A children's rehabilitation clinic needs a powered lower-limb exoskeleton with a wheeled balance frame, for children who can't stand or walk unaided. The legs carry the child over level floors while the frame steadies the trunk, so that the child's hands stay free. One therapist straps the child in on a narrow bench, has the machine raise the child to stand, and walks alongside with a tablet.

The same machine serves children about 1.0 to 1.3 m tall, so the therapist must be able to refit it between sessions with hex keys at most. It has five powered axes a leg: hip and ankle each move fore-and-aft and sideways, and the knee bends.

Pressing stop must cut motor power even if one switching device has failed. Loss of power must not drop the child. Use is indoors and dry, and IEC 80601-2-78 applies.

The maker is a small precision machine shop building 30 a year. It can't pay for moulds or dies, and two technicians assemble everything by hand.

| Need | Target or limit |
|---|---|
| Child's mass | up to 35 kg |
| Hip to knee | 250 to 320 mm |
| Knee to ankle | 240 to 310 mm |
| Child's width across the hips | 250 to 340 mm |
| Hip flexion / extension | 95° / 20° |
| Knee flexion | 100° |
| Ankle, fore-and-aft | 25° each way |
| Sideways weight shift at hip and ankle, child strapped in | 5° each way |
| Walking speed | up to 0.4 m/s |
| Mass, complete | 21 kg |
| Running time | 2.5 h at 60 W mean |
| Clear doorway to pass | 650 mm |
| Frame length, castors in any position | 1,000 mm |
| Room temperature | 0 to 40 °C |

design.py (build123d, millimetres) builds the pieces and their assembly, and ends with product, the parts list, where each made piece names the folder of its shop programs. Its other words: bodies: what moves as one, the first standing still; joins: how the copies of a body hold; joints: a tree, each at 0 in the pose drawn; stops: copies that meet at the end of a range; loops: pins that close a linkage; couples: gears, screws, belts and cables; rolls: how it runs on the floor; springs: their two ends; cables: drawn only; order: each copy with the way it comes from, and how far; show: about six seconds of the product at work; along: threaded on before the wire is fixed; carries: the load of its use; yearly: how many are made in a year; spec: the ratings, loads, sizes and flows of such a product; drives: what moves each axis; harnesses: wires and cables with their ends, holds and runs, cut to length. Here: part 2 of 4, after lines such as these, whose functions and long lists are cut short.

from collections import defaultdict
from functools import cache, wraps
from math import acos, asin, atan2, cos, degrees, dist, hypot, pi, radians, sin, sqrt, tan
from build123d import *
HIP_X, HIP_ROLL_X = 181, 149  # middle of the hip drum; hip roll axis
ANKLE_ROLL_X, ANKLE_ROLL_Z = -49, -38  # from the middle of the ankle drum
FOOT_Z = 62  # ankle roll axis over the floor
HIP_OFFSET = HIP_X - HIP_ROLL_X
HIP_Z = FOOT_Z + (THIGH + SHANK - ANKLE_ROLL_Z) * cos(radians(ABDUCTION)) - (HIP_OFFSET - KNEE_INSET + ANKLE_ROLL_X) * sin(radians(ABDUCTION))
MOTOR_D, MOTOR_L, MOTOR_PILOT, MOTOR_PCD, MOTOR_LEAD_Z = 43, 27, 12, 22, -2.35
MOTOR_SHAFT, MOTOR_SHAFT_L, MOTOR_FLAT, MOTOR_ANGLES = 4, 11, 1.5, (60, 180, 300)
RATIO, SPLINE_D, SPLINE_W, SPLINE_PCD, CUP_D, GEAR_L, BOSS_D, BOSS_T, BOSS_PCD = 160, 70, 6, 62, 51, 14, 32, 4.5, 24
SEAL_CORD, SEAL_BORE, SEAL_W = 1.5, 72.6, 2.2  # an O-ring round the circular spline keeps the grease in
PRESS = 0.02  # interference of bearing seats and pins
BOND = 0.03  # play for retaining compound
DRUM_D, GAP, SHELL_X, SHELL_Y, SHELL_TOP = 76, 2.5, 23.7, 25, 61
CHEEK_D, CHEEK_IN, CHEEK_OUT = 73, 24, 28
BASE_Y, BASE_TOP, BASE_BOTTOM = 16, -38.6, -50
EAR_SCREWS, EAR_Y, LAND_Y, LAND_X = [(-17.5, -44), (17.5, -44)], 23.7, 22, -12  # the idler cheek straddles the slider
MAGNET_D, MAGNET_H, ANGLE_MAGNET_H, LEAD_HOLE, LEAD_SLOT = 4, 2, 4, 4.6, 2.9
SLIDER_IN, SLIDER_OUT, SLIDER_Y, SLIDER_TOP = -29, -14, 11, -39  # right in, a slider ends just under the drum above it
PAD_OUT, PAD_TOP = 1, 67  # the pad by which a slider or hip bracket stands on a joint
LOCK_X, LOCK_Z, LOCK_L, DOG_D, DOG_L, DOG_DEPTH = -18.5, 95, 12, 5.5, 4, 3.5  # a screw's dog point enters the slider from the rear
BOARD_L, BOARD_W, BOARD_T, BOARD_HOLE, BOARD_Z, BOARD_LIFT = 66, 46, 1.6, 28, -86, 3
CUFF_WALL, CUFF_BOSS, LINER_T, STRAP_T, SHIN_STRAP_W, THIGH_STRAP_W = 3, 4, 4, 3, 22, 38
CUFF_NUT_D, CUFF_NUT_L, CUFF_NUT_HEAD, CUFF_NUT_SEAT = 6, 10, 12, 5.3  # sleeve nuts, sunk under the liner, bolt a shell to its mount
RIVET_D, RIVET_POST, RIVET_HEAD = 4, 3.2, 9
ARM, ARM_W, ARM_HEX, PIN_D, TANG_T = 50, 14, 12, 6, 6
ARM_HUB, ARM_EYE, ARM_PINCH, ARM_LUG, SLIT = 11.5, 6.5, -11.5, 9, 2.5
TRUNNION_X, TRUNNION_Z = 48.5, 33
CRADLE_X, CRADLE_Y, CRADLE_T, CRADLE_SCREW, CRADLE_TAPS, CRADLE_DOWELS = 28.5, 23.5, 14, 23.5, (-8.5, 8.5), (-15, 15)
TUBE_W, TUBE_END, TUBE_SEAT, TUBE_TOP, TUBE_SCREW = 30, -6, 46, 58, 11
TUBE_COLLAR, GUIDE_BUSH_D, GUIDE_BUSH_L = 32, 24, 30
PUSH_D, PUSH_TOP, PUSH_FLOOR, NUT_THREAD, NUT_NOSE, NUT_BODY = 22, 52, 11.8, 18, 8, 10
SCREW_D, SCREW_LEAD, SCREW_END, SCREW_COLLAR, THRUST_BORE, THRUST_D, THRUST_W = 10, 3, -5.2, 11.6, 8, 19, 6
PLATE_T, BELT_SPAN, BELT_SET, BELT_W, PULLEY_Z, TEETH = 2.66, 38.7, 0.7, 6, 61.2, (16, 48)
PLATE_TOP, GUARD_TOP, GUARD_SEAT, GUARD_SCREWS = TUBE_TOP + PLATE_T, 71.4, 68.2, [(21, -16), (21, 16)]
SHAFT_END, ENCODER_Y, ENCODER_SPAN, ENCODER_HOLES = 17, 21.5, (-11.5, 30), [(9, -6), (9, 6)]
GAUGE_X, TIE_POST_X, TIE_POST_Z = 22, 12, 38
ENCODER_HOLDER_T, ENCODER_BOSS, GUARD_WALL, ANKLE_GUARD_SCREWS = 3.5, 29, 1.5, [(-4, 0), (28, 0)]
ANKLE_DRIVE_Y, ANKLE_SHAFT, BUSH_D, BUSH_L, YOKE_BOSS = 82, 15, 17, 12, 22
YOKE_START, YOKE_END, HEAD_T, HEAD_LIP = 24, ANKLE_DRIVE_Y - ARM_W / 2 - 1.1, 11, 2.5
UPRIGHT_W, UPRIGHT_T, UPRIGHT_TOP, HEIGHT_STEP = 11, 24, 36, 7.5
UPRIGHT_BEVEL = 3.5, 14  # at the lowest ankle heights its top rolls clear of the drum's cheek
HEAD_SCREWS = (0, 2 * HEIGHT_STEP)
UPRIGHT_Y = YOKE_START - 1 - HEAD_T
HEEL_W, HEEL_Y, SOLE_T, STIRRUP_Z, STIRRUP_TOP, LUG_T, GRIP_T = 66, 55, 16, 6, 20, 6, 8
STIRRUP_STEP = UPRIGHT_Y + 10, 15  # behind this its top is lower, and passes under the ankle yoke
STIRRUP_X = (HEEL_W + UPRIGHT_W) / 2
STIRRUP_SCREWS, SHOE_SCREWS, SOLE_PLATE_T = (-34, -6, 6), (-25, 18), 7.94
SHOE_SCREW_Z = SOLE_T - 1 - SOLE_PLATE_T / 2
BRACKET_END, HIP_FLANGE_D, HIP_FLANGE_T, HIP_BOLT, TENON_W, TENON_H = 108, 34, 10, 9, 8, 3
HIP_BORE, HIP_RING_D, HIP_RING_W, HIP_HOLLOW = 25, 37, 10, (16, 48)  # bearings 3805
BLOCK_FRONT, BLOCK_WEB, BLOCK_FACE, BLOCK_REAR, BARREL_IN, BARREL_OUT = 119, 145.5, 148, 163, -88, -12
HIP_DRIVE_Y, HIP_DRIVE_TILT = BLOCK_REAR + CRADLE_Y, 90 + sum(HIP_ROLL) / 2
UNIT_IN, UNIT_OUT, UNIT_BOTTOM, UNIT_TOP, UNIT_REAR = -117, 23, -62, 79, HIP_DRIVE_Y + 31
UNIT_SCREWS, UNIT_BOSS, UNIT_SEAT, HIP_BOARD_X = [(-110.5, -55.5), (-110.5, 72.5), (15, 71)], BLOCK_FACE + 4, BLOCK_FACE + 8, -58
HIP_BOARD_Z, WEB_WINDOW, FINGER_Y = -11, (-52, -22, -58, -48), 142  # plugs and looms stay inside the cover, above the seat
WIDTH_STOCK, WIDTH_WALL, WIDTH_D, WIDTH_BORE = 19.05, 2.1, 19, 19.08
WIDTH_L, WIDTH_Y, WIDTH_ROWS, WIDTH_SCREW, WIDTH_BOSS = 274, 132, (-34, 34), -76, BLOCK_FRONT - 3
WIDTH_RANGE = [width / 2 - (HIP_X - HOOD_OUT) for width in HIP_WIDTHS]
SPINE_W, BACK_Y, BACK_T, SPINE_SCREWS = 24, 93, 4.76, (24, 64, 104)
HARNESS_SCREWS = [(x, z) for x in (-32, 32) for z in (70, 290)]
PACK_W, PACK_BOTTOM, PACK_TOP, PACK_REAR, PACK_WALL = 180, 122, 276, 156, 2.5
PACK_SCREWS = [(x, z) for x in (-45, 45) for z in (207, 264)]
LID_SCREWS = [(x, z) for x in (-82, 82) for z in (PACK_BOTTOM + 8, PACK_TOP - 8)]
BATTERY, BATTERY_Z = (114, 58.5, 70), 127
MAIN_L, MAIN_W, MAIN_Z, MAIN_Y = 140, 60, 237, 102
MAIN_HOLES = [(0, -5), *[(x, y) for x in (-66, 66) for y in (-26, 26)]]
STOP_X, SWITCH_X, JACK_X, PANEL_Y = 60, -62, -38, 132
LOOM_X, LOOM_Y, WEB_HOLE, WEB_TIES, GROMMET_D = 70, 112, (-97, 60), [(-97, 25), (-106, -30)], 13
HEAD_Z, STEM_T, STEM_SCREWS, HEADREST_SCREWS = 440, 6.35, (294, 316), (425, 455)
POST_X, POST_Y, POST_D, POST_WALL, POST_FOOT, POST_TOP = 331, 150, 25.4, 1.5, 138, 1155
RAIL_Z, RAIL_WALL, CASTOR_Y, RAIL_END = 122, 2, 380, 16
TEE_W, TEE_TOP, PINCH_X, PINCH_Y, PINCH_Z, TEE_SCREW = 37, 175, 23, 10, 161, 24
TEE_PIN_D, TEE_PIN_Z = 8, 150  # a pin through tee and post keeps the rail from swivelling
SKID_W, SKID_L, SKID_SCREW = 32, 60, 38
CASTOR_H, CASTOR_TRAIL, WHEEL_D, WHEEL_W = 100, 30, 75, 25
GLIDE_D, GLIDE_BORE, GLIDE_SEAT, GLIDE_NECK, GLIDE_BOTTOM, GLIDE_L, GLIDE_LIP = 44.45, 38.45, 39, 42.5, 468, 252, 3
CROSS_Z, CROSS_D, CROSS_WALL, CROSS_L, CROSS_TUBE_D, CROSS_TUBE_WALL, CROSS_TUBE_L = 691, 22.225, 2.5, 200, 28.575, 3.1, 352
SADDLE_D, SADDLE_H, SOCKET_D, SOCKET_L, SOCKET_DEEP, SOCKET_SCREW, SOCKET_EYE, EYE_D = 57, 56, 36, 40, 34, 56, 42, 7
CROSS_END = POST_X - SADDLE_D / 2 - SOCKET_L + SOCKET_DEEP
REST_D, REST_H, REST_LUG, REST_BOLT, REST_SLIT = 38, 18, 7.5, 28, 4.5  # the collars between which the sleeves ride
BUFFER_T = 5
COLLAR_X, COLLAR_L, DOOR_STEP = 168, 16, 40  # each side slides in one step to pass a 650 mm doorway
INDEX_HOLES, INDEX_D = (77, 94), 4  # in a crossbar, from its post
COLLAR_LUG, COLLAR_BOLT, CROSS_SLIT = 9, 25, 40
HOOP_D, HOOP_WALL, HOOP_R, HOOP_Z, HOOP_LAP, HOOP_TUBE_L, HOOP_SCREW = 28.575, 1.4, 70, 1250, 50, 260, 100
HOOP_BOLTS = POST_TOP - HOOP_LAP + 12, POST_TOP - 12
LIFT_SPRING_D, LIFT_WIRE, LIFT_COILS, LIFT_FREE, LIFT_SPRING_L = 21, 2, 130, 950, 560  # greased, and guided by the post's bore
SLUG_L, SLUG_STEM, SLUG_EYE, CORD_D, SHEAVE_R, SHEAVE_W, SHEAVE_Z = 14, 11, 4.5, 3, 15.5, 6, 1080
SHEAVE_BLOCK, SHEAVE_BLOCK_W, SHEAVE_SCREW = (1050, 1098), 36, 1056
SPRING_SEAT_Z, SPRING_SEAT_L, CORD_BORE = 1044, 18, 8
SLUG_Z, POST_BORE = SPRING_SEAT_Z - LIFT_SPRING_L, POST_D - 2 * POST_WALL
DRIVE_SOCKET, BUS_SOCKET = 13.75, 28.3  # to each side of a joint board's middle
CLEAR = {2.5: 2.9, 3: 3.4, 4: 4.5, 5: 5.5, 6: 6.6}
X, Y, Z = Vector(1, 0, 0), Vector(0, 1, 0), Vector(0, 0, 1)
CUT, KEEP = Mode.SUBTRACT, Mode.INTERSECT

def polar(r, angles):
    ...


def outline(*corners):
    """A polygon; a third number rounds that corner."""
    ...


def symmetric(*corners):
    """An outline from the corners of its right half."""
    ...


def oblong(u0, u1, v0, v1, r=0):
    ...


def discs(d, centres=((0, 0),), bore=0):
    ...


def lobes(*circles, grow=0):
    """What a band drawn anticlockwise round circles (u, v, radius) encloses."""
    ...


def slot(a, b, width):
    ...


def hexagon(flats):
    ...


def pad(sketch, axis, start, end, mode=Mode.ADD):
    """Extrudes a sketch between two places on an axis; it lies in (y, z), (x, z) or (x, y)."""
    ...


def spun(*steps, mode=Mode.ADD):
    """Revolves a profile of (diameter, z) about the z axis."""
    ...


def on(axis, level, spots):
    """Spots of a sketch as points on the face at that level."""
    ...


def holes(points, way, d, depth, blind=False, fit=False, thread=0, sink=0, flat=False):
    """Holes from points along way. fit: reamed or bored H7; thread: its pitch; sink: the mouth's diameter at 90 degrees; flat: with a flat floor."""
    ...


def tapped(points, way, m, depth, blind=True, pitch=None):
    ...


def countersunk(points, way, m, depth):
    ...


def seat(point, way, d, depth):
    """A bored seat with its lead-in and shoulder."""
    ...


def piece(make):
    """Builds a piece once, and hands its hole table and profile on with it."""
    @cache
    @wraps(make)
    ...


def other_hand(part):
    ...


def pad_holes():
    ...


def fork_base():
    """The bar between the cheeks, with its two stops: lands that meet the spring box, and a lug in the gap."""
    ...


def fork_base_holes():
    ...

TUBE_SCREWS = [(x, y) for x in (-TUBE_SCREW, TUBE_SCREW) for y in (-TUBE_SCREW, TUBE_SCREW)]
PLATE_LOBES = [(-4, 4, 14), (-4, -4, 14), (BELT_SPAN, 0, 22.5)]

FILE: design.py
@piece
def make_drive_plate():
    with BuildPart() as plate:
        pad(lobes(*PLATE_LOBES), "z", 0, PLATE_T)
        pad(discs(16), "z", 0, PLATE_T, CUT)
        for x, y, d in [(0, 0, MOTOR_PILOT + 0.3), *[(*spot, CLEAR[3]) for spot in polar(MOTOR_PCD / 2, MOTOR_ANGLES)]]:  # the motor slides to tension the belt
            pad(slot((BELT_SPAN + x - BELT_SET, y), (BELT_SPAN + x + BELT_SET, y), d), "z", 0, PLATE_T, CUT)
        countersunk(on("z", PLATE_T, TUBE_SCREWS), -Z, 3, PLATE_T)
        tapped(on("z", PLATE_T, GUARD_SCREWS), -Z, 3, PLATE_T, blind=False)
    return plate.part


@piece
def make_push_rod():
    d, bore, relief = PUSH_D - 0.06, SCREW_COLLAR + 0.4, PUSH_TOP - NUT_NOSE - 1
    with BuildPart() as rod:
        spun((0, -6.5), (10, -6.5), (14, -4.5), (14, 10.3), (d - 2, 14), (d - 2, 20), (d, 21), (d, PUSH_TOP - 0.5), (d - 1, PUSH_TOP), (NUT_THREAD, PUSH_TOP), (NUT_THREAD, relief),
             (NUT_THREAD - 1, relief), (NUT_THREAD - 1, relief - 2), (bore, relief - 2), (bore, PUSH_FLOOR), (0, PUSH_FLOOR))
        for side in (1, -1):
            pad(oblong(-9, 9, side * TANG_T / 2, side * 9), "z", -7, 10.3, CUT)
        holes([(0, TANG_T / 2, 0)], -Y, PIN_D + 2, TANG_T, fit=True, sink=PIN_D + 2.6)
    return rod.part


@piece
def make_belt_guard():
    skirt = TUBE_TOP - MOTOR_L - 1
    with BuildPart() as guard:
        pad(lobes(*PLATE_LOBES, grow=1.6), "z", skirt, GUARD_TOP)
        chamfer(guard.faces().sort_by(Axis.Z)[-1].edges(), 1)
        pad(oblong(-30, TUBE_W / 2 - 3, -30, 30), "z", skirt, TUBE_TOP, CUT)
        pad(lobes(*PLATE_LOBES, grow=0.3), "z", skirt, GUARD_TOP - 1.4, CUT)
        pad(discs(9.4, GUARD_SCREWS), "z", PLATE_TOP, GUARD_TOP - 1.4)
        pad(discs(6, GUARD_SCREWS), "z", GUARD_SEAT, GUARD_TOP, CUT)
        holes(on("z", GUARD_SEAT, GUARD_SCREWS), -Z, CLEAR[3], GUARD_SEAT - PLATE_TOP)
        for turn in (0, 120, 240):  # for the motor's leads, whichever way it is set
            extrude(Pos(BELT_SPAN, 0, 0) * Rot(0, 0, turn) * (Plane.YZ * slot((0, 0), (0, TUBE_TOP + MOTOR_LEAD_Z), 6)), 30, mode=CUT)
    return guard.part


@piece
def make_cradle():
    wall = CRADLE_Y - TUBE_COLLAR / 2 - 0.2
    with BuildPart() as cradle:
        pad(oblong(-CRADLE_X, CRADLE_X, -CRADLE_Y, CRADLE_Y, 0.6), "z", -CRADLE_T / 2, CRADLE_T / 2)
        pad(oblong(-18.5, 18.5, wall - CRADLE_Y, CRADLE_Y - wall, 3.3), "z", -CRADLE_T, CRADLE_T, CUT)
        for side in (1, -1):
            holes(on("y", side * CRADLE_Y, [(-CRADLE_SCREW, 0), (CRADLE_SCREW, 0)]), -side * Y, CLEAR[5], CRADLE_Y)
            holes([(0, side * CRADLE_Y, 0)], -side * Y, PIN_D - PRESS, wall, fit=True, sink=PIN_D + 0.6)
            tapped([(x, side * CRADLE_Y, 0) for x in CRADLE_TAPS], -side * Y, 3, wall, blind=False)
            holes([(x, side * CRADLE_Y, 0) for x in CRADLE_DOWELS], -side * Y, 3 - PRESS, 4.8, blind=True, fit=True, sink=3.6)
    return cradle.part


@piece
def make_roll_arm():
    """A screw draws its slit hub tight on the shaft's hexagon; its waist carries a strain gauge bridge; the fork takes the push rod."""
    with BuildPart() as arm:
        with BuildSketch(mode=Mode.PRIVATE) as side:
            add(lobes((0, 0, ARM_HUB), (ARM, 0, ARM_EYE)))
            add(oblong(ARM_PINCH - 4.5, 0, -ARM_LUG, ARM_LUG, 1))
            fillet(side.vertices().filter_by_position(Axis.X, -ARM_HUB, -1), 2.1)
        pad(side.sketch, "y", -ARM_W / 2, ARM_W / 2)
        pad(oblong(-ARM, 0, -SLIT / 2, SLIT / 2), "y", -ARM_W, ARM_W, CUT)
        holes([(ARM_PINCH, 0, -ARM_LUG)], Z, CLEAR[4], ARM_LUG - SLIT / 2)
        tapped([(ARM_PINCH, 0, ARM_LUG)], -Z, 4, ARM_LUG - SLIT / 2, blind=False)
        pad(oblong(ARM - 13, ARM + 12, -TANG_T / 2 - 0.2, TANG_T / 2 + 0.2), "z", -12, 12, CUT)
        holes([(0, ARM_W / 2, 0)], -Y, ARM_HEX - 0.1, ARM_W)
        pad(hexagon(ARM_HEX), "y", -ARM_W, ARM_W, CUT)
        holes([(ARM, ARM_W / 2, 0)], -Y, PIN_D - PRESS, ARM_W, fit=True, sink=PIN_D + 0.6)
    return arm.part


def shaft_end(turn=0, spare=0):
    """The hexagon for the arm and the encoder's magnet; z = 0 is the middle of the arm."""
    with BuildSketch() as flats:
        Circle(12)
        add(hexagon(ARM_HEX - 0.1), rotation=turn, mode=CUT)
    pad(flats.sketch, "z", -ARM_W / 2 - spare, ARM_W / 2, CUT)
    holes([(0, 0, SHAFT_END)], -Z, MAGNET_D + 0.1, MAGNET_H, flat=True)


WASHER_T = 1.6
NUT_Y = ARM_W / 2 + WASHER_T
SHAFT_TIP = [(ANKLE_SHAFT - 0.04, ARM_W / 2 - 1.6), (ARM_HEX - 0.4, ARM_W / 2 - 0.4), (6.3, ARM_W / 2 - 0.4), (6.3, NUT_Y), (8, NUT_Y), (8, SHAFT_END - 0.9), (6.2, SHAFT_END), (0, SHAFT_END)]  # M8


@piece
def make_hip_shaft():
    """Slips through its bearings; the nut clamps their inner rings, the spacers and the arm against its shoulder."""
    face, shoulder, rear = BRACKET_END - HIP_DRIVE_Y, BLOCK_FRONT - HIP_DRIVE_Y, -CRADLE_Y - 0.3
    with BuildPart() as shaft:
        spun((0, face - TENON_H), (HIP_FLANGE_D, face - TENON_H), (HIP_FLANGE_D, face + HIP_FLANGE_T), (28.5, face + HIP_FLANGE_T), (28.5, shoulder), (HIP_BORE - 0.01, shoulder),
             (HIP_BORE - 0.01, rear - 0.6), (HIP_BORE - 1.2, rear), (16, rear), (16, -ARM_W / 2 - 1), (ANKLE_SHAFT - 0.04, -ARM_W / 2 - 1), *SHAFT_TIP)
        for side in (1, -1):
            pad(oblong(-20, 20, side * (TENON_W / 2 - 0.05), side * 20), "z", face - TENON_H, face, CUT)
        holes([(0, 0, face - TENON_H)], Z, *HIP_HOLLOW, blind=True)
        tapped([(x, y, face) for x in (-HIP_BOLT, HIP_BOLT) for y in (-HIP_BOLT, HIP_BOLT)], Z, 5, 7.2)
        shaft_end(spare=1)
    return shaft.part


@piece
def make_hip_spacer():
    length = CRADLE_Y - ARM_W / 2
    with BuildPart() as spacer:
        spun((16.1, 0), (28.5, 0), (28.5, 3), (20, 7), (20, length), (16.1, length))
    return spacer.part


@piece
def make_bearing_spacer():
    """Between the hip bearings' inner rings, faced to the span of the block's shoulders; its rim keeps it in line for the shaft."""
    length, rim = BLOCK_REAR - BLOCK_FRONT - 2 * HIP_RING_W, HIP_RING_D - 3.6
    with BuildPart() as spacer:
        spun((HIP_BORE + 0.2, 0), (28.5, 0), (28.5, length / 2 - 1), (rim, length / 2 - 1), (rim, length / 2 + 1), (28.5, length / 2 + 1), (28.5, length), (HIP_BORE + 0.2, length))
    return spacer.part


@piece
def make_ankle_shaft():
    """Its head stands up along x."""
    face = UPRIGHT_Y - ANKLE_DRIVE_Y
    with BuildPart() as shaft:
        spun((0, face - HEAD_LIP), (42, face - HEAD_LIP), (42, face + HEAD_T), (ANKLE_SHAFT - 0.04, face + HEAD_T, 1.2), *SHAFT_TIP)
        pad(oblong(-9, 30, -9, 9, 3), "z", face - HEAD_LIP, SHAFT_END, KEEP)
        pad(oblong(-30, 30, -UPRIGHT_W / 2 - 0.05, UPRIGHT_W / 2 + 0.05), "z", face - HEAD_LIP, face, CUT)  # keys the foot upright
        tapped([(x, 0, face) for x in HEAD_SCREWS], Z, 4, 7.5)
        shaft_end(turn=90)
    return shaft.part


@piece
def make_roll_encoder_board():
    """Reads the shaft's angle and amplifies the arm's strain gauges."""
    with BuildPart() as board:
        pad(oblong(*ENCODER_SPAN, -10, 10, 2), "z", 0, 1)
        holes(on("z", 0, ENCODER_HOLES), Z, 2.4, 1)
    return board.part


@piece
def make_left_encoder_holder():
    """Two dowels of the cradle set it, and so the encoder, on the shaft's axis."""
    rear, row = CRADLE_Y + ENCODER_HOLDER_T, lambda spots: [(TRUNNION_X + x, TRUNNION_Z) for x in spots]
    with BuildPart() as holder:
        pad(outline((-9, -10.5, 5), (34, -10.5, 5), (TRUNNION_X + 18.5, 24, 5), (TRUNNION_X + 18.5, TRUNNION_Z + 5, 2), (TRUNNION_X - 18.5, TRUNNION_Z + 5, 2), (TRUNNION_X - 18.5, 26, 3), (20, 10.5, 3), (-9, 10.5, 5)),
            "y", CRADLE_Y, rear)
        pad(slot((TIE_POST_X, 9), (TIE_POST_X, TIE_POST_Z + 3), 7), "y", CRADLE_Y, rear)  # the loom is tied to this post
        pad(discs(5.5, ENCODER_HOLES), "y", ENCODER_Y + 1, ENCODER_BOSS)
        pad(discs(7, ANKLE_GUARD_SCREWS), "y", rear, ENCODER_BOSS)
        holes(on("y", ENCODER_Y + 1, ENCODER_HOLES), Y, 1.7, ENCODER_BOSS - ENCODER_Y - 1)
        holes(on("y", ENCODER_BOSS, ANKLE_GUARD_SCREWS), -Y, 2.3, ENCODER_BOSS - CRADLE_Y)
        holes(on("y", CRADLE_Y, row(CRADLE_TAPS)), Y, CLEAR[3], ENCODER_HOLDER_T)
        holes(on("y", CRADLE_Y, row(CRADLE_DOWELS[:1])), Y, 3.1, ENCODER_HOLDER_T)
        pad(slot(*row([CRADLE_DOWELS[1] + k * 0.4 for k in (1, -1)]), 3.1), "y", CRADLE_Y, rear, CUT)
    return holder.part


@piece
def make_right_encoder_holder():
    return other_hand(make_left_encoder_holder())


@piece
def make_left_ankle_guard():
    """Goes over the ankle's roll arm, rod end, gauge lead and encoder from the rear."""
    wall, inner, outer, low, top, front = GUARD_WALL, -26, ARM + 20, -14, TRUNNION_Z - CRADLE_T / 2 - 0.3, -ARM_W / 2 - 0.6
    with BuildPart() as guard:
        pad(outline((inner, low, 6), (outer, low, 6), (outer, top), (inner, top, 6)), "y", front, ENCODER_BOSS + wall)
        chamfer(guard.faces().sort_by(Axis.Y)[-1].edges(), 0.8)
        pad(oblong(inner + wall, outer - wall, low + wall, top - wall, 6 - wall), "y", front, ENCODER_BOSS, CUT)
        pad(oblong(TIE_POST_X - 6, outer - wall, 0, top), "y", front, ENCODER_BOSS, CUT)  # the cradle and the loom close the top
        pad(oblong(ARM_PINCH - 8, ARM + ARM_EYE + 3, low, 0), "y", front, -front, CUT)  # the arm swings through the floor
        holes(on("y", ENCODER_BOSS, ANKLE_GUARD_SCREWS), Y, CLEAR[3], wall)
    return guard.part


@piece
def make_right_ankle_guard():
    return other_hand(make_left_ankle_guard())


# ---- Ankle and foot
@piece
def make_left_ankle_yoke():
    """The ankle fork's base; behind the drum a bulkhead carries the roll drive"""
    wall, x, z = ANKLE_DRIVE_Y - CRADLE_Y, ANKLE_ROLL_X + TRUNNION_X, ANKLE_ROLL_Z + TRUNNION_Z
    inner, outer, top, bottom = ANKLE_ROLL_X - YOKE_BOSS / 2, ANKLE_ROLL_X + YOKE_BOSS / 2, ANKLE_ROLL_Z + YOKE_BOSS / 2, BASE_BOTTOM
    with BuildPart() as yoke:
        pad(outline((-CHEEK_IN, -LAND_Y), (LAND_X, -LAND_Y), (LAND_X, -BASE_Y, 3.5), (CHEEK_IN, -BASE_Y), (CHEEK_IN, YOKE_START), (x + CRADLE_X, wall - 10), (x + CRADLE_X, wall), (outer, wall, 7), (outer, YOKE_END),
                    (outer - 2, YOKE_END), (outer - 2, YOKE_START), (outer, YOKE_START), (outer, EAR_Y + 4, 3.5), (-CHEEK_IN, EAR_Y + 4, 3.5)), "z", bottom, BASE_TOP)
        fork_base()
        pad(outline((outer, bottom), (outer, top, 8), (inner, top, 10.8), (inner, bottom, 10.8)), "y", YOKE_START, YOKE_END)
        pad(Pos(x, 0) * symmetric((CRADLE_X, BASE_TOP), (CRADLE_X, z + 6), (17, z + 6), (17, -31)), "y", wall - 10, wall)
        pad(oblong(-10, 10, 10, wall - 14, 7), "z", bottom, BASE_TOP, CUT)
        tapped(on("y", wall, [(x - CRADLE_SCREW, z), (x + CRADLE_SCREW, z)]), -Y, 5, 10, blind=False)
        holes([(ANKLE_ROLL_X, YOKE_END, ANKLE_ROLL_Z)], -Y, BUSH_D, YOKE_END - YOKE_START, fit=True, sink=BUSH_D + 0.8)
        fork_base_holes()
    return yoke.part


@piece
def make_right_ankle_yoke():
    return other_hand(make_left_ankle_yoke())


@piece
def make_foot_upright():
    """Its row of holes sets the ankle's height; z = 0 is the roll axis."""
    foot, front = STIRRUP_TOP - FOOT_Z, UPRIGHT_Y - UPRIGHT_T
    with BuildPart() as upright:
        pad(outline((UPRIGHT_Y, foot), (UPRIGHT_Y, UPRIGHT_TOP, 1), (front, UPRIGHT_TOP, 1), (front, foot + LUG_T, 2.1), (-40, foot + LUG_T, 2), (-40, foot)), "x", -UPRIGHT_W / 2, UPRIGHT_W / 2)
        pad(symmetric((UPRIGHT_W / 2, foot), (UPRIGHT_W / 2, UPRIGHT_TOP - UPRIGHT_BEVEL[1]), (UPRIGHT_W / 2 - UPRIGHT_BEVEL[0], UPRIGHT_TOP)), "y", -40, UPRIGHT_Y, KEEP)
        holes([(0, UPRIGHT_Y, k * HEIGHT_STEP) for k in range(-4, 5)], -Y, CLEAR[4], UPRIGHT_T)
        tapped([(0, y, foot) for y in STIRRUP_SCREWS], Z, 5, 7.5)
    return upright.part


@piece
def make_heel_stirrup():
    outer, inner = HEEL_W / 2 + UPRIGHT_W, HEEL_W / 2
    with BuildPart() as stirrup:
        pad(symmetric((inner, HEEL_Y + 0.5, inner - 1), (inner, -40, 1), (outer, -40, 3), (outer, HEEL_Y + 8, outer - 1)), "z", STIRRUP_Z, STIRRUP_TOP)
        pad(oblong(-outer, outer, STIRRUP_STEP[0], 2 * HEEL_Y), "z", STIRRUP_STEP[1], STIRRUP_TOP, CUT)
        for side in (1, -1):
            holes([(side * STIRRUP_X, y, STIRRUP_TOP) for y in STIRRUP_SCREWS], -Z, CLEAR[5], STIRRUP_TOP - STIRRUP_Z)
            holes([(side * outer, y, SHOE_SCREW_Z) for y in SHOE_SCREWS], -side * X, CLEAR[5], UPRIGHT_W)
    return stirrup.part


def sole_plate_outline(grow=0):
    return symmetric((18 + grow, 40 + grow, 6), (HEEL_W / 2, 26 + grow), (HEEL_W / 2, -33 - grow), (26 + grow, -48, 10), (22 + grow, -102 - grow, 12))


@piece
def make_sole_plate():
    """Let into the sandal's sole from the heel to the ball of the foot, it carries the step to the stirrup"""
    with BuildPart() as plate:
        pad(sole_plate_outline(), "z", 0, SOLE_PLATE_T)
        pad(oblong(-23, 23, SHOE_SCREWS[0] + 7, SHOE_SCREWS[1] - 7, 6), "z", 0, SOLE_PLATE_T, CUT)
        pad(oblong(-14, 14, -92, SHOE_SCREWS[0] - 9, 8), "z", 0, SOLE_PLATE_T, CUT)
        for side in (1, -1):
            tapped([(side * HEEL_W / 2, y, SOLE_PLATE_T / 2) for y in SHOE_SCREWS], -side * X, 5, 10.5)
    return plate.part


@piece
def make_shoe_grip():
    """Stands against the shoe's inner side."""
    with BuildPart() as grip:
        pad(outline((-40, 0), (-40, GRIP_T, 2), (-5, GRIP_T, 3.3), (4, 22, 4), (14, 22, 4), (14, 0)), "x", -UPRIGHT_W / 2, UPRIGHT_W / 2)
        tapped([(0, y, 0) for y in STIRRUP_SCREWS], Z, 5, GRIP_T + 2.5)
    return grip.part


# ---- Trunk
HIP_BOLTS = [(x - HIP_OFFSET, y) for x in (-HIP_BOLT, HIP_BOLT) for y in (-HIP_BOLT, HIP_BOLT)]


@piece
def make_hip_bracket():
    """Drawn as it stands on the hip joint: z points to the rear."""
    plate, side, half = BRACKET_END - 10, 7, 15
    with BuildPart() as bracket:
        pad(oblong(SLIDER_IN, PAD_OUT, -SHELL_Y, SHELL_Y), "z", SHELL_TOP, PAD_TOP)
        pad(oblong(-40, -19.5, -13, 13, 3.3), "z", SHELL_TOP, PAD_TOP, CUT)  # lets a driver reach the shaft's screws
        pad(outline((-12, PAD_TOP - 1), (PAD_OUT, PAD_TOP - 1), (PAD_OUT, PAD_TOP + 2, 3.3), (side, PAD_TOP + 6, 2), (side, BRACKET_END, 14), (-HIP_OFFSET - 16, BRACKET_END, 1), (-HIP_OFFSET - 16, plate, 1),
                    (-7, plate, 7), (-7, PAD_TOP, 3.3), (-12, PAD_TOP)), "y", -half + 1, half - 1)
        pad(oblong(-HIP_OFFSET - TENON_W / 2, -HIP_OFFSET + TENON_W / 2, BRACKET_END - TENON_H - 0.2, BRACKET_END), "y", -half, half, CUT)
        for turn in range(0, 360, 90):  # four pockets leave crossed ribs
            pad(Pos(0, 86) * Rot(0, 0, turn) * outline((0, 2, 1.7), (9.5, 11.5, 1.7), (-9.5, 11.5, 1.7)), "x", side - 3, side, CUT)
        holes(on("z", BRACKET_END, HIP_BOLTS), -Z, CLEAR[5], 10)
        pad_holes()
    return bracket.part


def tilted(x, z):
    """A spot of the hip's roll drive, as it lies in the hip block."""
    t = radians(HIP_DRIVE_TILT)
    return x * cos(t) - z * sin(t), x * sin(t) + z * cos(t)


def unit_outline(inset=0):
    a, b, low, top = UNIT_IN + inset, UNIT_OUT - inset, UNIT_BOTTOM + inset, UNIT_TOP - inset
    return outline((a, low, 7 - inset), (BARREL_OUT - inset, low, 7 - inset), (BARREL_OUT - inset, inset - UNIT_OUT, 7 + inset), (b, inset - UNIT_OUT, UNIT_OUT - inset), (b, top, 8 - inset), (a, top, 7 - inset))


@piece
def make_left_hip_block():
    """Slides on the width tubes; carries the roll bearings, the screw drive and a joint board"""
    cradle = [tilted(TRUNNION_X + x, TRUNNION_Z) for x in (-CRADLE_SCREW, CRADLE_SCREW)]
    posts = [(HIP_BOARD_X + x, HIP_BOARD_Z) for x in (-BOARD_HOLE, BOARD_HOLE)]
    low, high, bosses = WIDTH_ROWS[0] - 13, WIDTH_ROWS[1] + 13, [(WIDTH_SCREW, z) for z in WIDTH_ROWS]
    with BuildPart() as block:
        pad(unit_outline(), "y", BLOCK_WEB, BLOCK_FACE)
        pad(outline((BARREL_IN, low, 2), (BARREL_OUT, low, 2), (BARREL_OUT, -22.5, 7), (22.5, -22.5, 22.5), (22.5, 22.5, 22.5), (BARREL_OUT, 22.5, 7), (BARREL_OUT, high, 2), (BARREL_IN, high, 2)), "y", BLOCK_FRONT, BLOCK_WEB)
        pad(oblong(BARREL_IN - 20, -22.5, low + 26, high - 26, 9), "y", BLOCK_FRONT, BLOCK_WEB, CUT)
        pad(discs(12, bosses), "y", WIDTH_BOSS, BLOCK_FRONT)
        pad(discs(HIP_RING_D + 5), "y", BLOCK_FACE, BLOCK_REAR)
        pad(slot(*cradle, CRADLE_T), "y", BLOCK_FACE, BLOCK_REAR)
        pad(discs(6.5, posts), "y", BLOCK_FACE, BLOCK_FACE + BOARD_LIFT)
        pad(discs(HIP_RING_D - 3), "y", BLOCK_FRONT, BLOCK_REAR, CUT)
        seat((0, BLOCK_FRONT, 0), Y, HIP_RING_D - PRESS, HIP_RING_W)
        seat((0, BLOCK_REAR, 0), -Y, HIP_RING_D - PRESS, HIP_RING_W)
        holes([(BARREL_IN, WIDTH_Y, z) for z in WIDTH_ROWS], X, WIDTH_BORE, BARREL_OUT - BARREL_IN + 3, fit=True, sink=WIDTH_D + 1)
        tapped(on("y", WIDTH_BOSS, bosses), Y, 5, 9, blind=False)
        tapped(on("y", BLOCK_REAR, cradle), -Y, 5, 11.3)
        tapped(on("y", BLOCK_FACE + BOARD_LIFT, posts), -Y, 3, BLOCK_FACE + BOARD_LIFT - BLOCK_WEB, blind=False)
        pad(discs(6.5, UNIT_SCREWS), "y", BLOCK_FACE, UNIT_BOSS)
        tapped(on("y", UNIT_BOSS, UNIT_SCREWS), -Y, 3, UNIT_BOSS - BLOCK_WEB, blind=False)
        holes(on("y", BLOCK_FACE, [WEB_HOLE]), -Y, GROMMET_D, BLOCK_FACE - BLOCK_WEB)
        holes([(x + side, BLOCK_FACE, z) for side in (-4, 4) for x, z in WEB_TIES], -Y, CLEAR[3], BLOCK_FACE - BLOCK_WEB)  # for cable ties
        pad(oblong(*WEB_WINDOW, 4.9), "y", BLOCK_WEB, BLOCK_FACE, CUT)  # the leg's two looms leave to the front, each tied to a finger
        for x in (DRIVE_SOCKET, BUS_SOCKET):
            pad(oblong(HIP_BOARD_X + x - 2, HIP_BOARD_X + x + 2, UNIT_BOTTOM + 1, WEB_WINDOW[2], 1), "y", FINGER_Y - 5, BLOCK_WEB)
    return block.part


@piece
def make_right_hip_block():
    return other_hand(make_left_hip_block())


@piece
def make_left_hip_cover():
    with BuildPart() as cover:
        pad(unit_outline(), "y", BLOCK_FACE, UNIT_REAR)
        fillet(cover.faces().sort_by(Axis.Y)[-1].edges(), 2.5)
        pad(unit_outline(1.8), "y", BLOCK_FACE, UNIT_REAR - 1.8, CUT)
        pad(discs(10.2, UNIT_SCREWS), "y", UNIT_BOSS, UNIT_REAR - 1)  # wells lead a driver to the screws
        pad(discs(7.2, UNIT_SCREWS), "y", UNIT_SEAT, UNIT_REAR, CUT)
        holes(on("y", UNIT_BOSS, UNIT_SCREWS), Y, CLEAR[3], UNIT_SEAT - UNIT_BOSS)
    return cover.part


@piece
def make_right_hip_cover():
    return other_hand(make_left_hip_cover())


WIDTH_SLOT = [HIP_ROLL_X + WIDTH_SCREW + WIDTH_RANGE[0] + 0.25, HIP_ROLL_X + WIDTH_SCREW + WIDTH_RANGE[1] - 0.25]


@piece
def make_width_tube():
    with BuildPart() as tube:
        pad(discs(WIDTH_D, bore=WIDTH_STOCK - 2 * WIDTH_WALL), "x", -WIDTH_L / 2, WIDTH_L / 2)
    return tube.part


@piece
def make_slotted_width_tube():
    """A screw of each hip block runs in a slot, whose ends stop it"""
    with BuildPart() as tube:
        add(make_width_tube())
        for side in (1, -1):
            pad(slot(*[(side * x, 0) for x in WIDTH_SLOT], CLEAR[5]), "y", -WIDTH_D, 0, CUT)
    return tube.part


@piece
def make_spine():
    """Joins width tubes, cross tube and back plate"""
    cross, front = CROSS_Z - HIP_Z, BACK_Y + 12
    with BuildPart() as spine:
        pad(outline((BACK_Y, 12), (WIDTH_Y - 17, -22, 8), (WIDTH_Y - 17, -50, 8), (BLOCK_WEB - 0.5, -50, 8), (BLOCK_WEB - 0.5, UNIT_TOP + 3, 3.3), (POST_Y + 21, UNIT_TOP + 3, 12), (POST_Y + 21, PACK_BOTTOM - 1, 12), (BACK_Y, PACK_BOTTOM - 1)), "x", -SPINE_W / 2, SPINE_W / 2)
        pad(outline((front, 54, 7), (BLOCK_WEB - 9, 54, 7), (BLOCK_WEB - 9, 78, 7), (126, 92, 7), (126, 112, 7), (front, 112, 7)), "x", -SPINE_W, SPINE_W, CUT)
        pad(outline((front - 3, 17, 7), (123, -17, 7), (BLOCK_WEB - 7, -17, 7), (BLOCK_WEB - 7, 17, 7)), "x", -SPINE_W, SPINE_W, CUT)
        holes([(SPINE_W / 2, WIDTH_Y, z) for z in WIDTH_ROWS], -X, WIDTH_BORE, SPINE_W, fit=True, sink=WIDTH_D + 1)
        holes([(SPINE_W / 2, POST_Y, cross)], -X, CROSS_TUBE_D + 0.125, SPINE_W, fit=True, sink=CROSS_TUBE_D + 1)
        tapped([(0, BACK_Y, z) for z in SPINE_SCREWS], Y, 5, 8.5)
        holes([(0, BACK_Y, WIDTH_ROWS[1])], Y, CLEAR[5], WIDTH_Y - 17 - BACK_Y, blind=True)
        tapped([(0, WIDTH_Y - 17, z) for z in WIDTH_ROWS], Y, 5, 8.5, blind=False)
        holes([(0, POST_Y + 21, cross)], -Y, 6.2, 8)  # a bolt through the cross tube keeps the trunk from pitching
        tapped([(0, POST_Y - 13, cross)], -Y, 6, 11, blind=False)
    return spine.part


@piece
def make_back_plate():
    """Lies in its own x and y as the trunk's x and z; the slots set the trunk's height"""
    with BuildPart() as plate:
        pad(symmetric((20, 4, 8), (54, 56, 10), (54, 300, 10), (20, 328, 8)), "z", 0, BACK_T)
        pad(oblong(-22, 22, 134, 268, 14), "z", 0, BACK_T, CUT)
        for z in SPINE_SCREWS:
            pad(slot((0, z - 12), (0, z), CLEAR[5]), "z", 0, BACK_T, CUT)
        pad(discs(CLEAR[5], HARNESS_SCREWS + [(0, z) for z in STEM_SCREWS]), "z", 0, BACK_T, CUT)
        tapped(on("z", BACK_T, PACK_SCREWS), -Z, 3, BACK_T, blind=False)
    return plate.part


@piece
def make_back_box():
    """Holds battery and main board; stop button, switch and charging socket sit in its top."""
    w, floor, cell_x, cell_top = PACK_W / 2, BACK_Y + PACK_WALL, BATTERY[0] / 2 + 0.4, BATTERY_Z + BATTERY[2] + 0.5
    posts = [(x, MAIN_Z + z) for x, z in MAIN_HOLES]
    with BuildPart() as box:
        pad(oblong(-w, w, PACK_BOTTOM, PACK_TOP, 8), "y", BACK_Y, PACK_REAR)
        pad(oblong(PACK_WALL - w, w - PACK_WALL, PACK_BOTTOM + PACK_WALL, PACK_TOP - 2, 6), "y", floor, PACK_REAR, CUT)
        pad(oblong(-cell_x - 2, cell_x + 2, PACK_BOTTOM, cell_top + 2), "y", floor, floor + 28)
        pad(oblong(-cell_x, cell_x, BATTERY_Z, cell_top), "y", floor, floor + 28, CUT)
        pad(discs(13, LID_SCREWS), "y", PACK_REAR - 10, PACK_REAR)
        pad(discs(7, posts), "y", floor, MAIN_Y)
        holes(on("y", PACK_REAR, LID_SCREWS), -Y, 2.3, 10)
        holes(on("y", MAIN_Y, posts), -Y, 2.3, MAIN_Y - BACK_Y)
        holes(on("y", BACK_Y, PACK_SCREWS), Y, CLEAR[3], PACK_WALL)
        pad(discs(16.2, [(STOP_X, PANEL_Y)]), "z", PACK_TOP - 3, PACK_TOP, CUT)  # 16 mm panel hole, IEC 60947-5-1
        pad(discs(8.2, [(JACK_X, PANEL_Y)]), "z", PACK_TOP - 3, PACK_TOP, CUT)
        pad(oblong(SWITCH_X - 9.6, SWITCH_X + 9.6, PANEL_Y - 6.45, PANEL_Y + 6.45), "z", PACK_TOP - 3, PACK_TOP, CUT)
        for x in (-LOOM_X, LOOM_X):  # each leg's loom is tied to a post, and leaves through a grommet
            pad(oblong(x - 3.5, x + 3.5, LOOM_Y + 9, LOOM_Y + 13, 1), "z", PACK_BOTTOM, PACK_BOTTOM + 30)
            pad(discs(GROMMET_D, [(x, LOOM_Y)]), "z", PACK_BOTTOM, PACK_BOTTOM + 4, CUT)
    return box.part

@piece
def make_back_lid():
    with BuildPart() as lid:
        pad(oblong(-PACK_W / 2, PACK_W / 2, PACK_BOTTOM, PACK_TOP, 8), "y", PACK_REAR, PACK_REAR + PACK_WALL)
        chamfer(lid.faces().sort_by(Axis.Y)[-1].edges(), 1.2)
        pad(discs(40, [(x, BATTERY_Z + BATTERY[2] / 2) for x in (-28, 28)], bore=36), "y", BACK_Y + PACK_WALL + BATTERY[1] + 0.1, PACK_REAR)  # these keep the battery in its bay
        for k in range(-3, 4):
            pad(slot((8 * k, MAIN_Z - 14), (8 * k, MAIN_Z + 14), 2.5), "y", PACK_REAR, PACK_REAR + PACK_WALL, CUT)
        holes(on("y", PACK_REAR, LID_SCREWS), Y, CLEAR[3], PACK_WALL)
    return lid.part


@piece
def make_headrest_stem():
    with BuildPart() as stem:
        pad(oblong(-12, 12, STEM_SCREWS[0] - 12, HEADREST_SCREWS[1] + 14, 6), "z", 0, STEM_T)
        pad(slot((0, HEADREST_SCREWS[0] - 50), (0, HEADREST_SCREWS[1]), CLEAR[5]), "z", 0, STEM_T, CUT)
        tapped([(0, z, STEM_T) for z in STEM_SCREWS], -Z, 5, STEM_T, blind=False)
    return stem.part


# ---- Frame
def tube(d, wall, axis, start, end):
    pad(discs(d, bore=d - 2 * wall), axis, start, end)


@piece
def make_post():
    with BuildPart() as post:
        tube(POST_D, POST_WALL, "z", POST_FOOT, POST_TOP)
        holes([(0, POST_D / 2, z) for z in HOOP_BOLTS], -Y, 5.1, POST_D)
        holes([(0, POST_D / 2, TEE_PIN_Z)], -Y, TEE_PIN_D + 0.03, POST_D, fit=True)
        holes([(0, -POST_D / 2, SHEAVE_SCREW)], Y, 5.1, 2 * POST_WALL)
        pad(slot((0, SHEAVE_Z - SHEAVE_R - 1.5), (0, SHEAVE_Z + SHEAVE_R + 1.5), SHEAVE_W + 1), "y", 0, POST_D, CUT)  # the sheave reaches in from the rear
    return post.part


@piece
def make_lift_spring():
    """A compression spring: the cord runs down its bore and draws the slug up against it"""
    with BuildPart() as spring:
        tube(LIFT_SPRING_D, LIFT_WIRE, "z", 0, LIFT_SPRING_L)
    return spring.part


@piece
def make_spring_slug():
    """Runs in the post under the spring; the cord is spliced to its eye"""
    d = POST_BORE - 0.5
    with BuildPart() as slug:
        spun((0, SLUG_STEM), (11, SLUG_STEM), (12, SLUG_STEM - 0.5), (12, 0), (d, 0), (d, 1.5 - SLUG_L), (d - 0.8, -SLUG_L), (0, -SLUG_L))
        holes([(6, 0, SLUG_EYE)], -X, CORD_D + 0.5, 12)
    return slug.part


@piece
def make_spring_seat():
    """Takes the spring's upper end; the sheave block's screw pins it in the post"""
    d = POST_BORE - 0.2
    with BuildPart() as ring:
        spun((CORD_BORE, 0), (d, 0), (d, SPRING_SEAT_L - 0.5), (d - 1, SPRING_SEAT_L), (CORD_BORE, SPRING_SEAT_L))
        holes([(0, -d / 2, SHEAVE_SCREW - SPRING_SEAT_Z)], Y, 5.1, d / 2 - 2)
    return ring.part


@piece
def make_sheave_block():
    """Carries the cord's sheave; the upper collar is parked against it"""
    half = SHEAVE_BLOCK_W / 2
    with BuildPart() as block:
        pad(symmetric((half, -half, 14), (half, SHEAVE_R + 6.5, 3)), "z", *SHEAVE_BLOCK)
        holes([(0, 0, SHEAVE_BLOCK[1])], -Z, POST_D + 0.1, SHEAVE_BLOCK[1] - SHEAVE_BLOCK[0], sink=POST_D + 1)
        pad(oblong(-SHEAVE_W / 2 - 0.2, SHEAVE_W / 2 + 0.2, 0, 30), "z", *SHEAVE_BLOCK, CUT)
        holes([(half, SHEAVE_R, SHEAVE_Z)], -X, 5 - PRESS, 2 * half, fit=True, sink=5.6)
        tapped([(0, -half, SHEAVE_SCREW)], Y, 5, 6, blind=False)
    return block.part


@piece
def make_base_rail():
    with BuildPart() as rail:
        tube(POST_D, RAIL_WALL, "y", RAIL_END - CASTOR_Y, CASTOR_Y - RAIL_END)
        for y, depth in ((TEE_SCREW, POST_D), (CASTOR_Y - SKID_SCREW, 2 * RAIL_WALL)):
            holes([(0, side * y, -POST_D / 2) for side in (1, -1)], Z, CLEAR[5], depth)
    return rail.part


@piece
def make_tee_clamp():
    half, bottom, shoulder = TEE_W / 2, RAIL_Z - 17, RAIL_Z + 19
    with BuildPart() as tee:
        pad(symmetric((33, bottom, 3), (33, shoulder, 3), (half - 1, shoulder, 3.3), (half - 1, TEE_TOP, 2)), "x", -half, half)
        pad(oblong(-PINCH_Y, PINCH_Y, PINCH_Z - 6, PINCH_Z + 6, 2), "x", half, PINCH_X + 5.5)
        holes([(0, 33, RAIL_Z)], -Y, POST_D + 0.1, 66, sink=POST_D + 1)
        seat((0, 0, TEE_TOP), -Z, POST_D + 0.05, TEE_TOP - POST_FOOT)
        pad(slot((0, shoulder + 4), (0, TEE_TOP + 5), 5), "x", 9, 40, CUT)
        holes([(0, half - 1, TEE_PIN_Z)], -Y, TEE_PIN_D - PRESS, TEE_W - 2, fit=True, sink=TEE_PIN_D + 0.6)
        holes([(PINCH_X, -PINCH_Y, PINCH_Z)], Y, CLEAR[5], 7.5)
        tapped([(PINCH_X, PINCH_Y, PINCH_Z)], -Y, 5, 7.5, blind=False)
        holes([(0, y, bottom) for y in (-TEE_SCREW, TEE_SCREW)], Z, CLEAR[5], 6)
        tapped([(0, y, shoulder) for y in (-TEE_SCREW, TEE_SCREW)], -Z, 5, 7, blind=False)
    return tee.part


@piece
def make_castor_block():
    """Drawn at the front of a rail, about the castor's stem."""
    half, top = SKID_W / 2, RAIL_Z + SKID_W / 2 + 1
    with BuildPart() as block:
        pad(symmetric((half, CASTOR_H), (half, top, half - 2)), "y", -41, SKID_L)
        pad(oblong(-half, half, CASTOR_H - 18, CASTOR_H), "y", -41, -29)
        pad(oblong(3 - half, half - 3, -28, -9, 7), "z", CASTOR_H, RAIL_Z + 6, CUT)  # lightens the nose
        holes([(0, SKID_L, RAIL_Z)], -Y, POST_D + 0.1, SKID_L - RAIL_END + 0.5, flat=True, sink=POST_D + 1)
        tapped([(0, 0, CASTOR_H)], Z, 10, 27.5)  # castor stem M10 x 25
        tapped([(0, SKID_SCREW, CASTOR_H)], Z, 5, 10, blind=False)
    return block.part


@piece
def make_sleeve():
    end = [(GLIDE_D, 0), (GLIDE_SEAT + 1, 0), (GLIDE_SEAT, 0.5), (GLIDE_SEAT, 21), (GLIDE_BORE, 21.3)]
    shoulder = CROSS_Z - SADDLE_H / 2 - GLIDE_BOTTOM  # the head stands on it
    with BuildPart() as sleeve:
        spun(*end, *[(d, GLIDE_L - z) for d, z in end[:0:-1]], (GLIDE_NECK, GLIDE_L), (GLIDE_NECK, shoulder), (GLIDE_D, shoulder))
    return sleeve.part


@piece
def make_sleeve_bush():
    bore, d = POST_D + 0.25, GLIDE_SEAT + 0.08
    with BuildPart() as bush:
        spun((bore + 1, -GLIDE_LIP), (GLIDE_D - 1, -GLIDE_LIP), (GLIDE_D - 1, 0), (d, 0), (d, 19), (d - 1, 20), (bore, 20), (bore, 0.5 - GLIDE_LIP))
    return bush.part


@piece
def make_post_collar():
    """A cam lever draws its slit shut; it catches the trunk if the legs give way."""
    with BuildSketch() as ring:
        Circle(REST_D / 2)
        add(oblong(-REST_LUG, REST_LUG, 0, REST_BOLT + 8, 1.5))
        fillet(ring.vertices().filter_by_position(Axis.Y, 10, REST_D / 2), 3.3)
    with BuildPart() as collar:
        pad(ring.sketch, "z", -REST_H / 2, REST_H / 2)
        holes([(0, 0, REST_H / 2)], -Z, POST_D + 0.05, REST_H, fit=True, sink=POST_D + 1)
        pad(oblong(-REST_SLIT / 2, REST_SLIT / 2, 0, 50), "z", -REST_H, REST_H, CUT)
        holes([(REST_LUG, REST_BOLT, 0)], -X, 6.2, 2 * REST_LUG)
    return collar.part


@piece
def make_buffer():
    with BuildPart() as ring:
        pad(discs(REST_D, bore=POST_D + 0.6), "z", 0, BUFFER_T)
    return ring.part


@piece
def make_sleeve_head():
    r = SADDLE_D / 2
    with BuildPart() as head:
        pad(outline((-r, -r, 9), (r, -r, r - 3), (r, r, r - 3), (-r, r, 9)), "z", -SADDLE_H / 2, SADDLE_H / 2)
        pad(discs(SOCKET_D), "x", -r, -r - SOCKET_L)
        holes([(0, 0, SADDLE_H / 2)], -Z, GLIDE_NECK + 0.1, SADDLE_H, fit=True, sink=GLIDE_NECK + 1)
        holes([(-r - SOCKET_L, 0, 0)], X, CROSS_D + 0.075, SOCKET_DEEP + 0.5, fit=True, flat=True, sink=CROSS_D + 1)
        pad(oblong(-r - SOCKET_L, -SOCKET_EYE, -SLIT / 2, SLIT / 2), "y", -r, r, CUT)
        holes([(-SOCKET_EYE, -SOCKET_D / 2, 0)], Y, EYE_D, SOCKET_D)
        tapped([(0, -r, 0)], Y, 5, 8, blind=False)
        tapped([(0, r, 0)], -Y, 5, 8, blind=False)
        holes([(-SOCKET_SCREW, 0, SOCKET_D / 2)], -Z, 6.2, 8)
        tapped([(-SOCKET_SCREW, 0, -SOCKET_D / 2)], Z, 6, 8, blind=False)
    return head.part


@piece
def make_crossbar():
    with BuildPart() as bar:
        tube(CROSS_D, CROSS_WALL, "x", CROSS_END - CROSS_L, CROSS_END)
        holes([(x, 0, CROSS_D / 2) for x in (COLLAR_X, COLLAR_X + DOOR_STEP)], -Z, 5.2, CROSS_D)
        holes([(POST_X - SOCKET_SCREW, 0, CROSS_D / 2)], -Z, 6.2, CROSS_D)
        holes([(POST_X - SOCKET_EYE, -CROSS_D / 2, 0)], Y, EYE_D, CROSS_D)
        holes([(POST_X - x, -CROSS_D / 2, 0) for x in INDEX_HOLES], Y, INDEX_D, CROSS_D)
    return bar.part


@piece
def make_cross_tube():
    with BuildPart() as bar:
        tube(CROSS_TUBE_D, CROSS_TUBE_WALL, "x", -CROSS_TUBE_L / 2, CROSS_TUBE_L / 2)
        holes([(x, 0, CROSS_TUBE_D / 2) for x in (-COLLAR_X, COLLAR_X)], -Z, 5.2, CROSS_TUBE_D)
        holes([(0, CROSS_TUBE_D / 2, 0)], -Y, 6.2, CROSS_TUBE_D)
        for end in (1, -1):  # the collars draw the slit ends tight on the crossbars
            pad(slot((end * (CROSS_TUBE_L / 2 - CROSS_SLIT), 0), (end * CROSS_TUBE_L, 0), SLIT + 0.5), "y", -CROSS_TUBE_D, CROSS_TUBE_D, CUT)
    return bar.part


@piece
def make_cross_collar():
    """Its pinch screw takes the play out of the crossbar, and a knob pins the width"""
    with BuildSketch() as ring:
        Circle(20)
        add(oblong(-COLLAR_LUG, COLLAR_LUG, 0, COLLAR_BOLT + 6, 1.5))
        fillet(ring.vertices().filter_by_position(Axis.Y, 10, 20), 2.5)
    with BuildPart() as collar:
        pad(ring.sketch, "z", -COLLAR_L / 2, COLLAR_L / 2)
        holes([(0, 0, COLLAR_L / 2)], -Z, CROSS_TUBE_D + 0.05, COLLAR_L, fit=True, sink=CROSS_TUBE_D + 1)
        pad(oblong(-REST_SLIT / 2, REST_SLIT / 2, 0, 50), "z", -COLLAR_L, COLLAR_L, CUT)
        holes([(20, 0, 0)], -X, CLEAR[5], 7)
        tapped([(-20, 0, 0)], X, 5, 7, blind=False)
        holes([(COLLAR_LUG, COLLAR_BOLT, 0)], -X, CLEAR[6], COLLAR_LUG - REST_SLIT / 2)
        tapped([(-COLLAR_LUG, COLLAR_BOLT, 0)], X, 6, COLLAR_LUG - REST_SLIT / 2, blind=False)
    return collar.part


@piece
def make_hoop_elbow():
    foot = POST_TOP - HOOP_LAP
    with BuildPart() as elbow:
        with BuildLine(Plane.XZ):
            FilletPolyline((POST_X, foot), (POST_X, HOOP_Z), (DOOR_STEP, HOOP_Z), radius=HOOP_R)
        sweep(Plane((POST_X, 0, foot)) * discs(HOOP_D, bore=HOOP_D - 2 * HOOP_WALL))
        holes([(POST_X, HOOP_D / 2, z) for z in HOOP_BOLTS], -Y, 5.1, HOOP_D)
        holes([(HOOP_SCREW, HOOP_D / 2, HOOP_Z)], -Y, CLEAR[5], HOOP_D)
    return elbow.part


@piece
def make_hoop_tube():
    with BuildPart() as bar:
        tube(POST_D, RAIL_WALL, "x", -HOOP_TUBE_L / 2, HOOP_TUBE_L / 2)
        holes([(side * x, POST_D / 2, 0) for side in (1, -1) for x in (HOOP_SCREW, HOOP_SCREW - DOOR_STEP)], -Y, CLEAR[5], POST_D)
    return bar.part


@piece
def make_hoop_nut():
    """Bonded to an elbow, whose curve keeps it from turning, so that a hex key alone frees the hoop's width"""
    face = HOOP_D / 2
    with BuildPart() as nut:
        pad(oblong(-7, 7, -7, 7, 2), "y", face - 2, face + 7)
        pad(discs(HOOP_D + BOND), "x", -10, 10, CUT)
        tapped([(0, face + 7, 0)], -Y, 5, 7.5, blind=False)
    return nut.part


# ---- Standard parts and bought units
CAP_HEADS, BUTTON_HEADS = {2.5: (4.5, 2), 3: (5.5, 2.5), 4: (7, 3), 5: (8.5, 4), 6: (10, 5)}, {3: 2, 4: 2.5, 5: 3}


def shank(m, length):
    return (0, -length), (0.77 * m, -length), (m, 0.12 * m - length)


@piece
def make_cap_screw(m, length):
    d, key = CAP_HEADS[m]
    with BuildPart() as screw:
        spun(*shank(m, length), (m, 0), (d, 0), (d, 0.9 * m), (0.9 * d, m), (0, m))
        pad(hexagon(key), "z", 0.45 * m, m, CUT)
    return screw.part


@piece
def make_button_screw(m, length):
    with BuildPart() as screw:
        spun(*shank(m, length), (m, 0), (1.9 * m, 0), (1.9 * m, 0.1 * m), (1.55 * m, 0.33 * m), (0.85 * m, 0.55 * m), (0, 0.55 * m))
        pad(hexagon(BUTTON_HEADS[m]), "z", 0.2 * m, m, CUT)
    return screw.part


@piece
def make_countersunk_screw(m, length):
    with BuildPart() as screw:
        spun(*shank(m, length), (m, -0.62 * m), (2.24 * m, 0), (0, 0))
        pad(hexagon(BUTTON_HEADS[m]), "z", -0.44 * m, 0, CUT)
    return screw.part


@piece
def make_set_screw(m, length):
    with BuildPart() as screw:
        spun(*shank(m, length), (m, 0), (0, 0))
        pad(hexagon(m / 2), "z", -m / 2, 0, CUT)
    return screw.part


@piece
def make_length_lock():
    with BuildPart() as screw:
        spun((0, -LOCK_L), (DOG_D - 0.6, -LOCK_L), (DOG_D, 0.3 - LOCK_L), (DOG_D, DOG_L - LOCK_L), (8, DOG_L + 0.5 - LOCK_L), (8, 0), (0, 0))
        pad(hexagon(4), "z", -4, 0, CUT)
    return screw.part


@piece
def make_shaft_washer():
    with BuildPart() as washer:
        pad(discs(16, bore=8.4), "z", 0, WASHER_T)
    return washer.part


@piece
def make_grease_seal():
    with BuildPart() as ring:
        Torus((SPLINE_D + SEAL_BORE) / 4, SEAL_CORD / 2)
    return ring.part


@piece
def make_sheave():
    rim, root, w = 2 * SHEAVE_R + CORD_D, 2 * SHEAVE_R - CORD_D, SHEAVE_W / 2
    with BuildPart() as sheave:
        spun((5.06, -w), (rim, -w), (rim, 0.8 - w), (root, -CORD_D / 2), (root, CORD_D / 2), (rim, w - 0.8), (rim, w), (5.06, w))
    return sheave.part


@piece
def make_tapping_screw(d, length):
    with BuildPart() as screw:
        spun((0, -length), (0.2 * d, -length), (d, 0.8 * d - length), (d, 0), (1.9 * d, 0), (1.9 * d, 0.48 * d), (1.25 * d, 0.83 * d), (0, 0.83 * d))
        for turn in (0, 90):
            pad(Rot(0, 0, turn) * oblong(-d / 2, d / 2, -d / 9, d / 9), "z", 0.4 * d, d, CUT)
    return screw.part


@piece
def make_lock_nut():
    m, flats, body, height = 5, 8, 4.7, 6.2
    with BuildPart() as nut:
        pad(hexagon(flats), "z", 0, body)
        spun((0, body), (0.94 * flats, body), (0.8 * flats, height), (0, height))
        pad(discs(m), "z", 0, height, CUT)
    return nut.part


@piece
def make_clamp_nut():
    with BuildPart() as nut:
        pad(hexagon(10), "z", 0, 5.2)
        pad(discs(6), "z", 0, 5.2, CUT)
    return nut.part


@piece
def make_sleeve_nut():
    with BuildPart() as nut:
        spun((0, -2.5), (4, -2.5), (4, -CUFF_NUT_L), (CUFF_NUT_D - 0.6, -CUFF_NUT_L), (CUFF_NUT_D, 0.3 - CUFF_NUT_L), (CUFF_NUT_D, 0), (CUFF_NUT_HEAD, 0), (CUFF_NUT_HEAD, 1.5, 0.9), (0, 1.5))
        pad(hexagon(3), "z", -1.5, 1.5, CUT)
    return nut.part


@piece
def make_strap_rivet():
    grip = CUFF_WALL + STRAP_T
    with BuildPart() as post:
        spun((0, 0), (RIVET_POST, 0), (RIVET_POST, -grip), (RIVET_HEAD, -grip), (RIVET_HEAD, -grip - 0.8, 0.6), (0, -grip - 0.8))
    return post.part


@piece
def make_rivet_cap():
    with BuildPart() as cap:
        spun((0, 1), (RIVET_HEAD, 1, 0.8), (RIVET_HEAD, 0), (RIVET_D, 0), (RIVET_D, -4), (RIVET_POST, -4), (RIVET_POST, 0), (0, 0))
    return cap.part


@piece
def make_dowel(d, length):
    with BuildPart() as pin:
        spun((0, 0), (0.8 * d, 0), (d, d / 10), (d, length - d / 10), (0.8 * d, length), (0, length))
    return pin.part


@piece
def make_magnet(height):
    with BuildPart() as magnet:
        pad(discs(MAGNET_D), "z", 0, height)
    return magnet.part


@piece
def make_lead_bush():
    with BuildPart() as bush:
        tube(LEAD_HOLE - 0.04, 0.2, "z", 0, 5)
    return bush.part


@piece
def make_inner_ring(bore, d, width):
    with BuildPart() as ring:
        pad(discs(bore + 0.32 * (d - bore), bore=bore), "z", 0, width)
    return ring.part


@piece
def make_outer_ring(bore, d, width):
    """With the balls and seals, which stand back from its faces."""
    inside, race = bore + 0.32 * (d - bore) + 0.06, d - 0.32 * (d - bore)
    with BuildPart() as ring:
        spun((inside, 0.3), (race, 0.3), (race, 0), (d, 0), (d, width), (race, width), (race, width - 0.3), (inside, width - 0.3))
    return ring.part


@piece
def make_ankle_bush():
    with BuildPart() as bush:
        spun((ANKLE_SHAFT, 0.4), (ANKLE_SHAFT + 2.8, -1), (23, -1), (23, 0), (BUSH_D + 0.04, 0), (BUSH_D + 0.04, BUSH_L - 1), (ANKLE_SHAFT, BUSH_L - 1))
    return bush.part


@piece
def make_pin_bush(length):
    with BuildPart() as bush:
        pad(discs(PIN_D + 2.03, bore=PIN_D + 0.04), "z", -length / 2, length / 2)
    return bush.part


@piece
def make_guide_bush():
    with BuildPart() as bush:
        pad(discs(GUIDE_BUSH_D + 0.06, bore=PUSH_D + 0.02), "z", 0, GUIDE_BUSH_L)
    return bush.part


def motor_shaft(play=0):
    with BuildSketch() as sketch:
        Circle((MOTOR_SHAFT + play) / 2)
        add(oblong(MOTOR_FLAT + play / 2, 5, -5, 5), mode=CUT)
    return sketch.sketch


@piece
def make_motor_stator(d):
    with BuildPart() as stator:
        spun((MOTOR_SHAFT + 0.06, 1), (MOTOR_PILOT, 1), (MOTOR_PILOT, 0), (d, 0), (d, -6), (d - 6, -6), (d - 6, 4 - MOTOR_L), (MOTOR_SHAFT + 0.06, 4 - MOTOR_L))
        pad(discs(3, polar(MOTOR_PCD / 2, MOTOR_ANGLES)), "z", -5, 0, CUT)
    return stator.part


@piece
def make_motor_rotor(d, vents=False):
    with BuildPart() as rotor:
        spun((0, -MOTOR_L), (d - 2, -MOTOR_L), (d - 0.2, 1 - MOTOR_L), (d - 0.2, -7), (d - 5.2, -7), (d - 5.2, 3.5 - MOTOR_L), (8, 3.5 - MOTOR_L), (8, 3.95 - MOTOR_L),
             (MOTOR_SHAFT, 3.95 - MOTOR_L), (MOTOR_SHAFT, 1.05), (6, 1.05), (6, PULLEY_Z - TUBE_TOP), (0, PULLEY_Z - TUBE_TOP))
        pad(motor_shaft(), "z", 2, MOTOR_SHAFT_L)
        if vents:
            pad(discs(10, polar(12, range(0, 360, 90))), "z", -MOTOR_L, 3.5 - MOTOR_L, CUT)
    return rotor.part


@piece
def make_circular_spline():
    with BuildPart() as ring:
        spun((CUP_D + 0.2, 0), (SPLINE_D - 0.8, 0), (SPLINE_D, 0.4), (SPLINE_D, SPLINE_W), (CUP_D + 0.2, SPLINE_W))
        pad(discs(3, polar(SPLINE_PCD / 2, range(0, 360, 30))), "z", 0, SPLINE_W, CUT)
    return ring.part
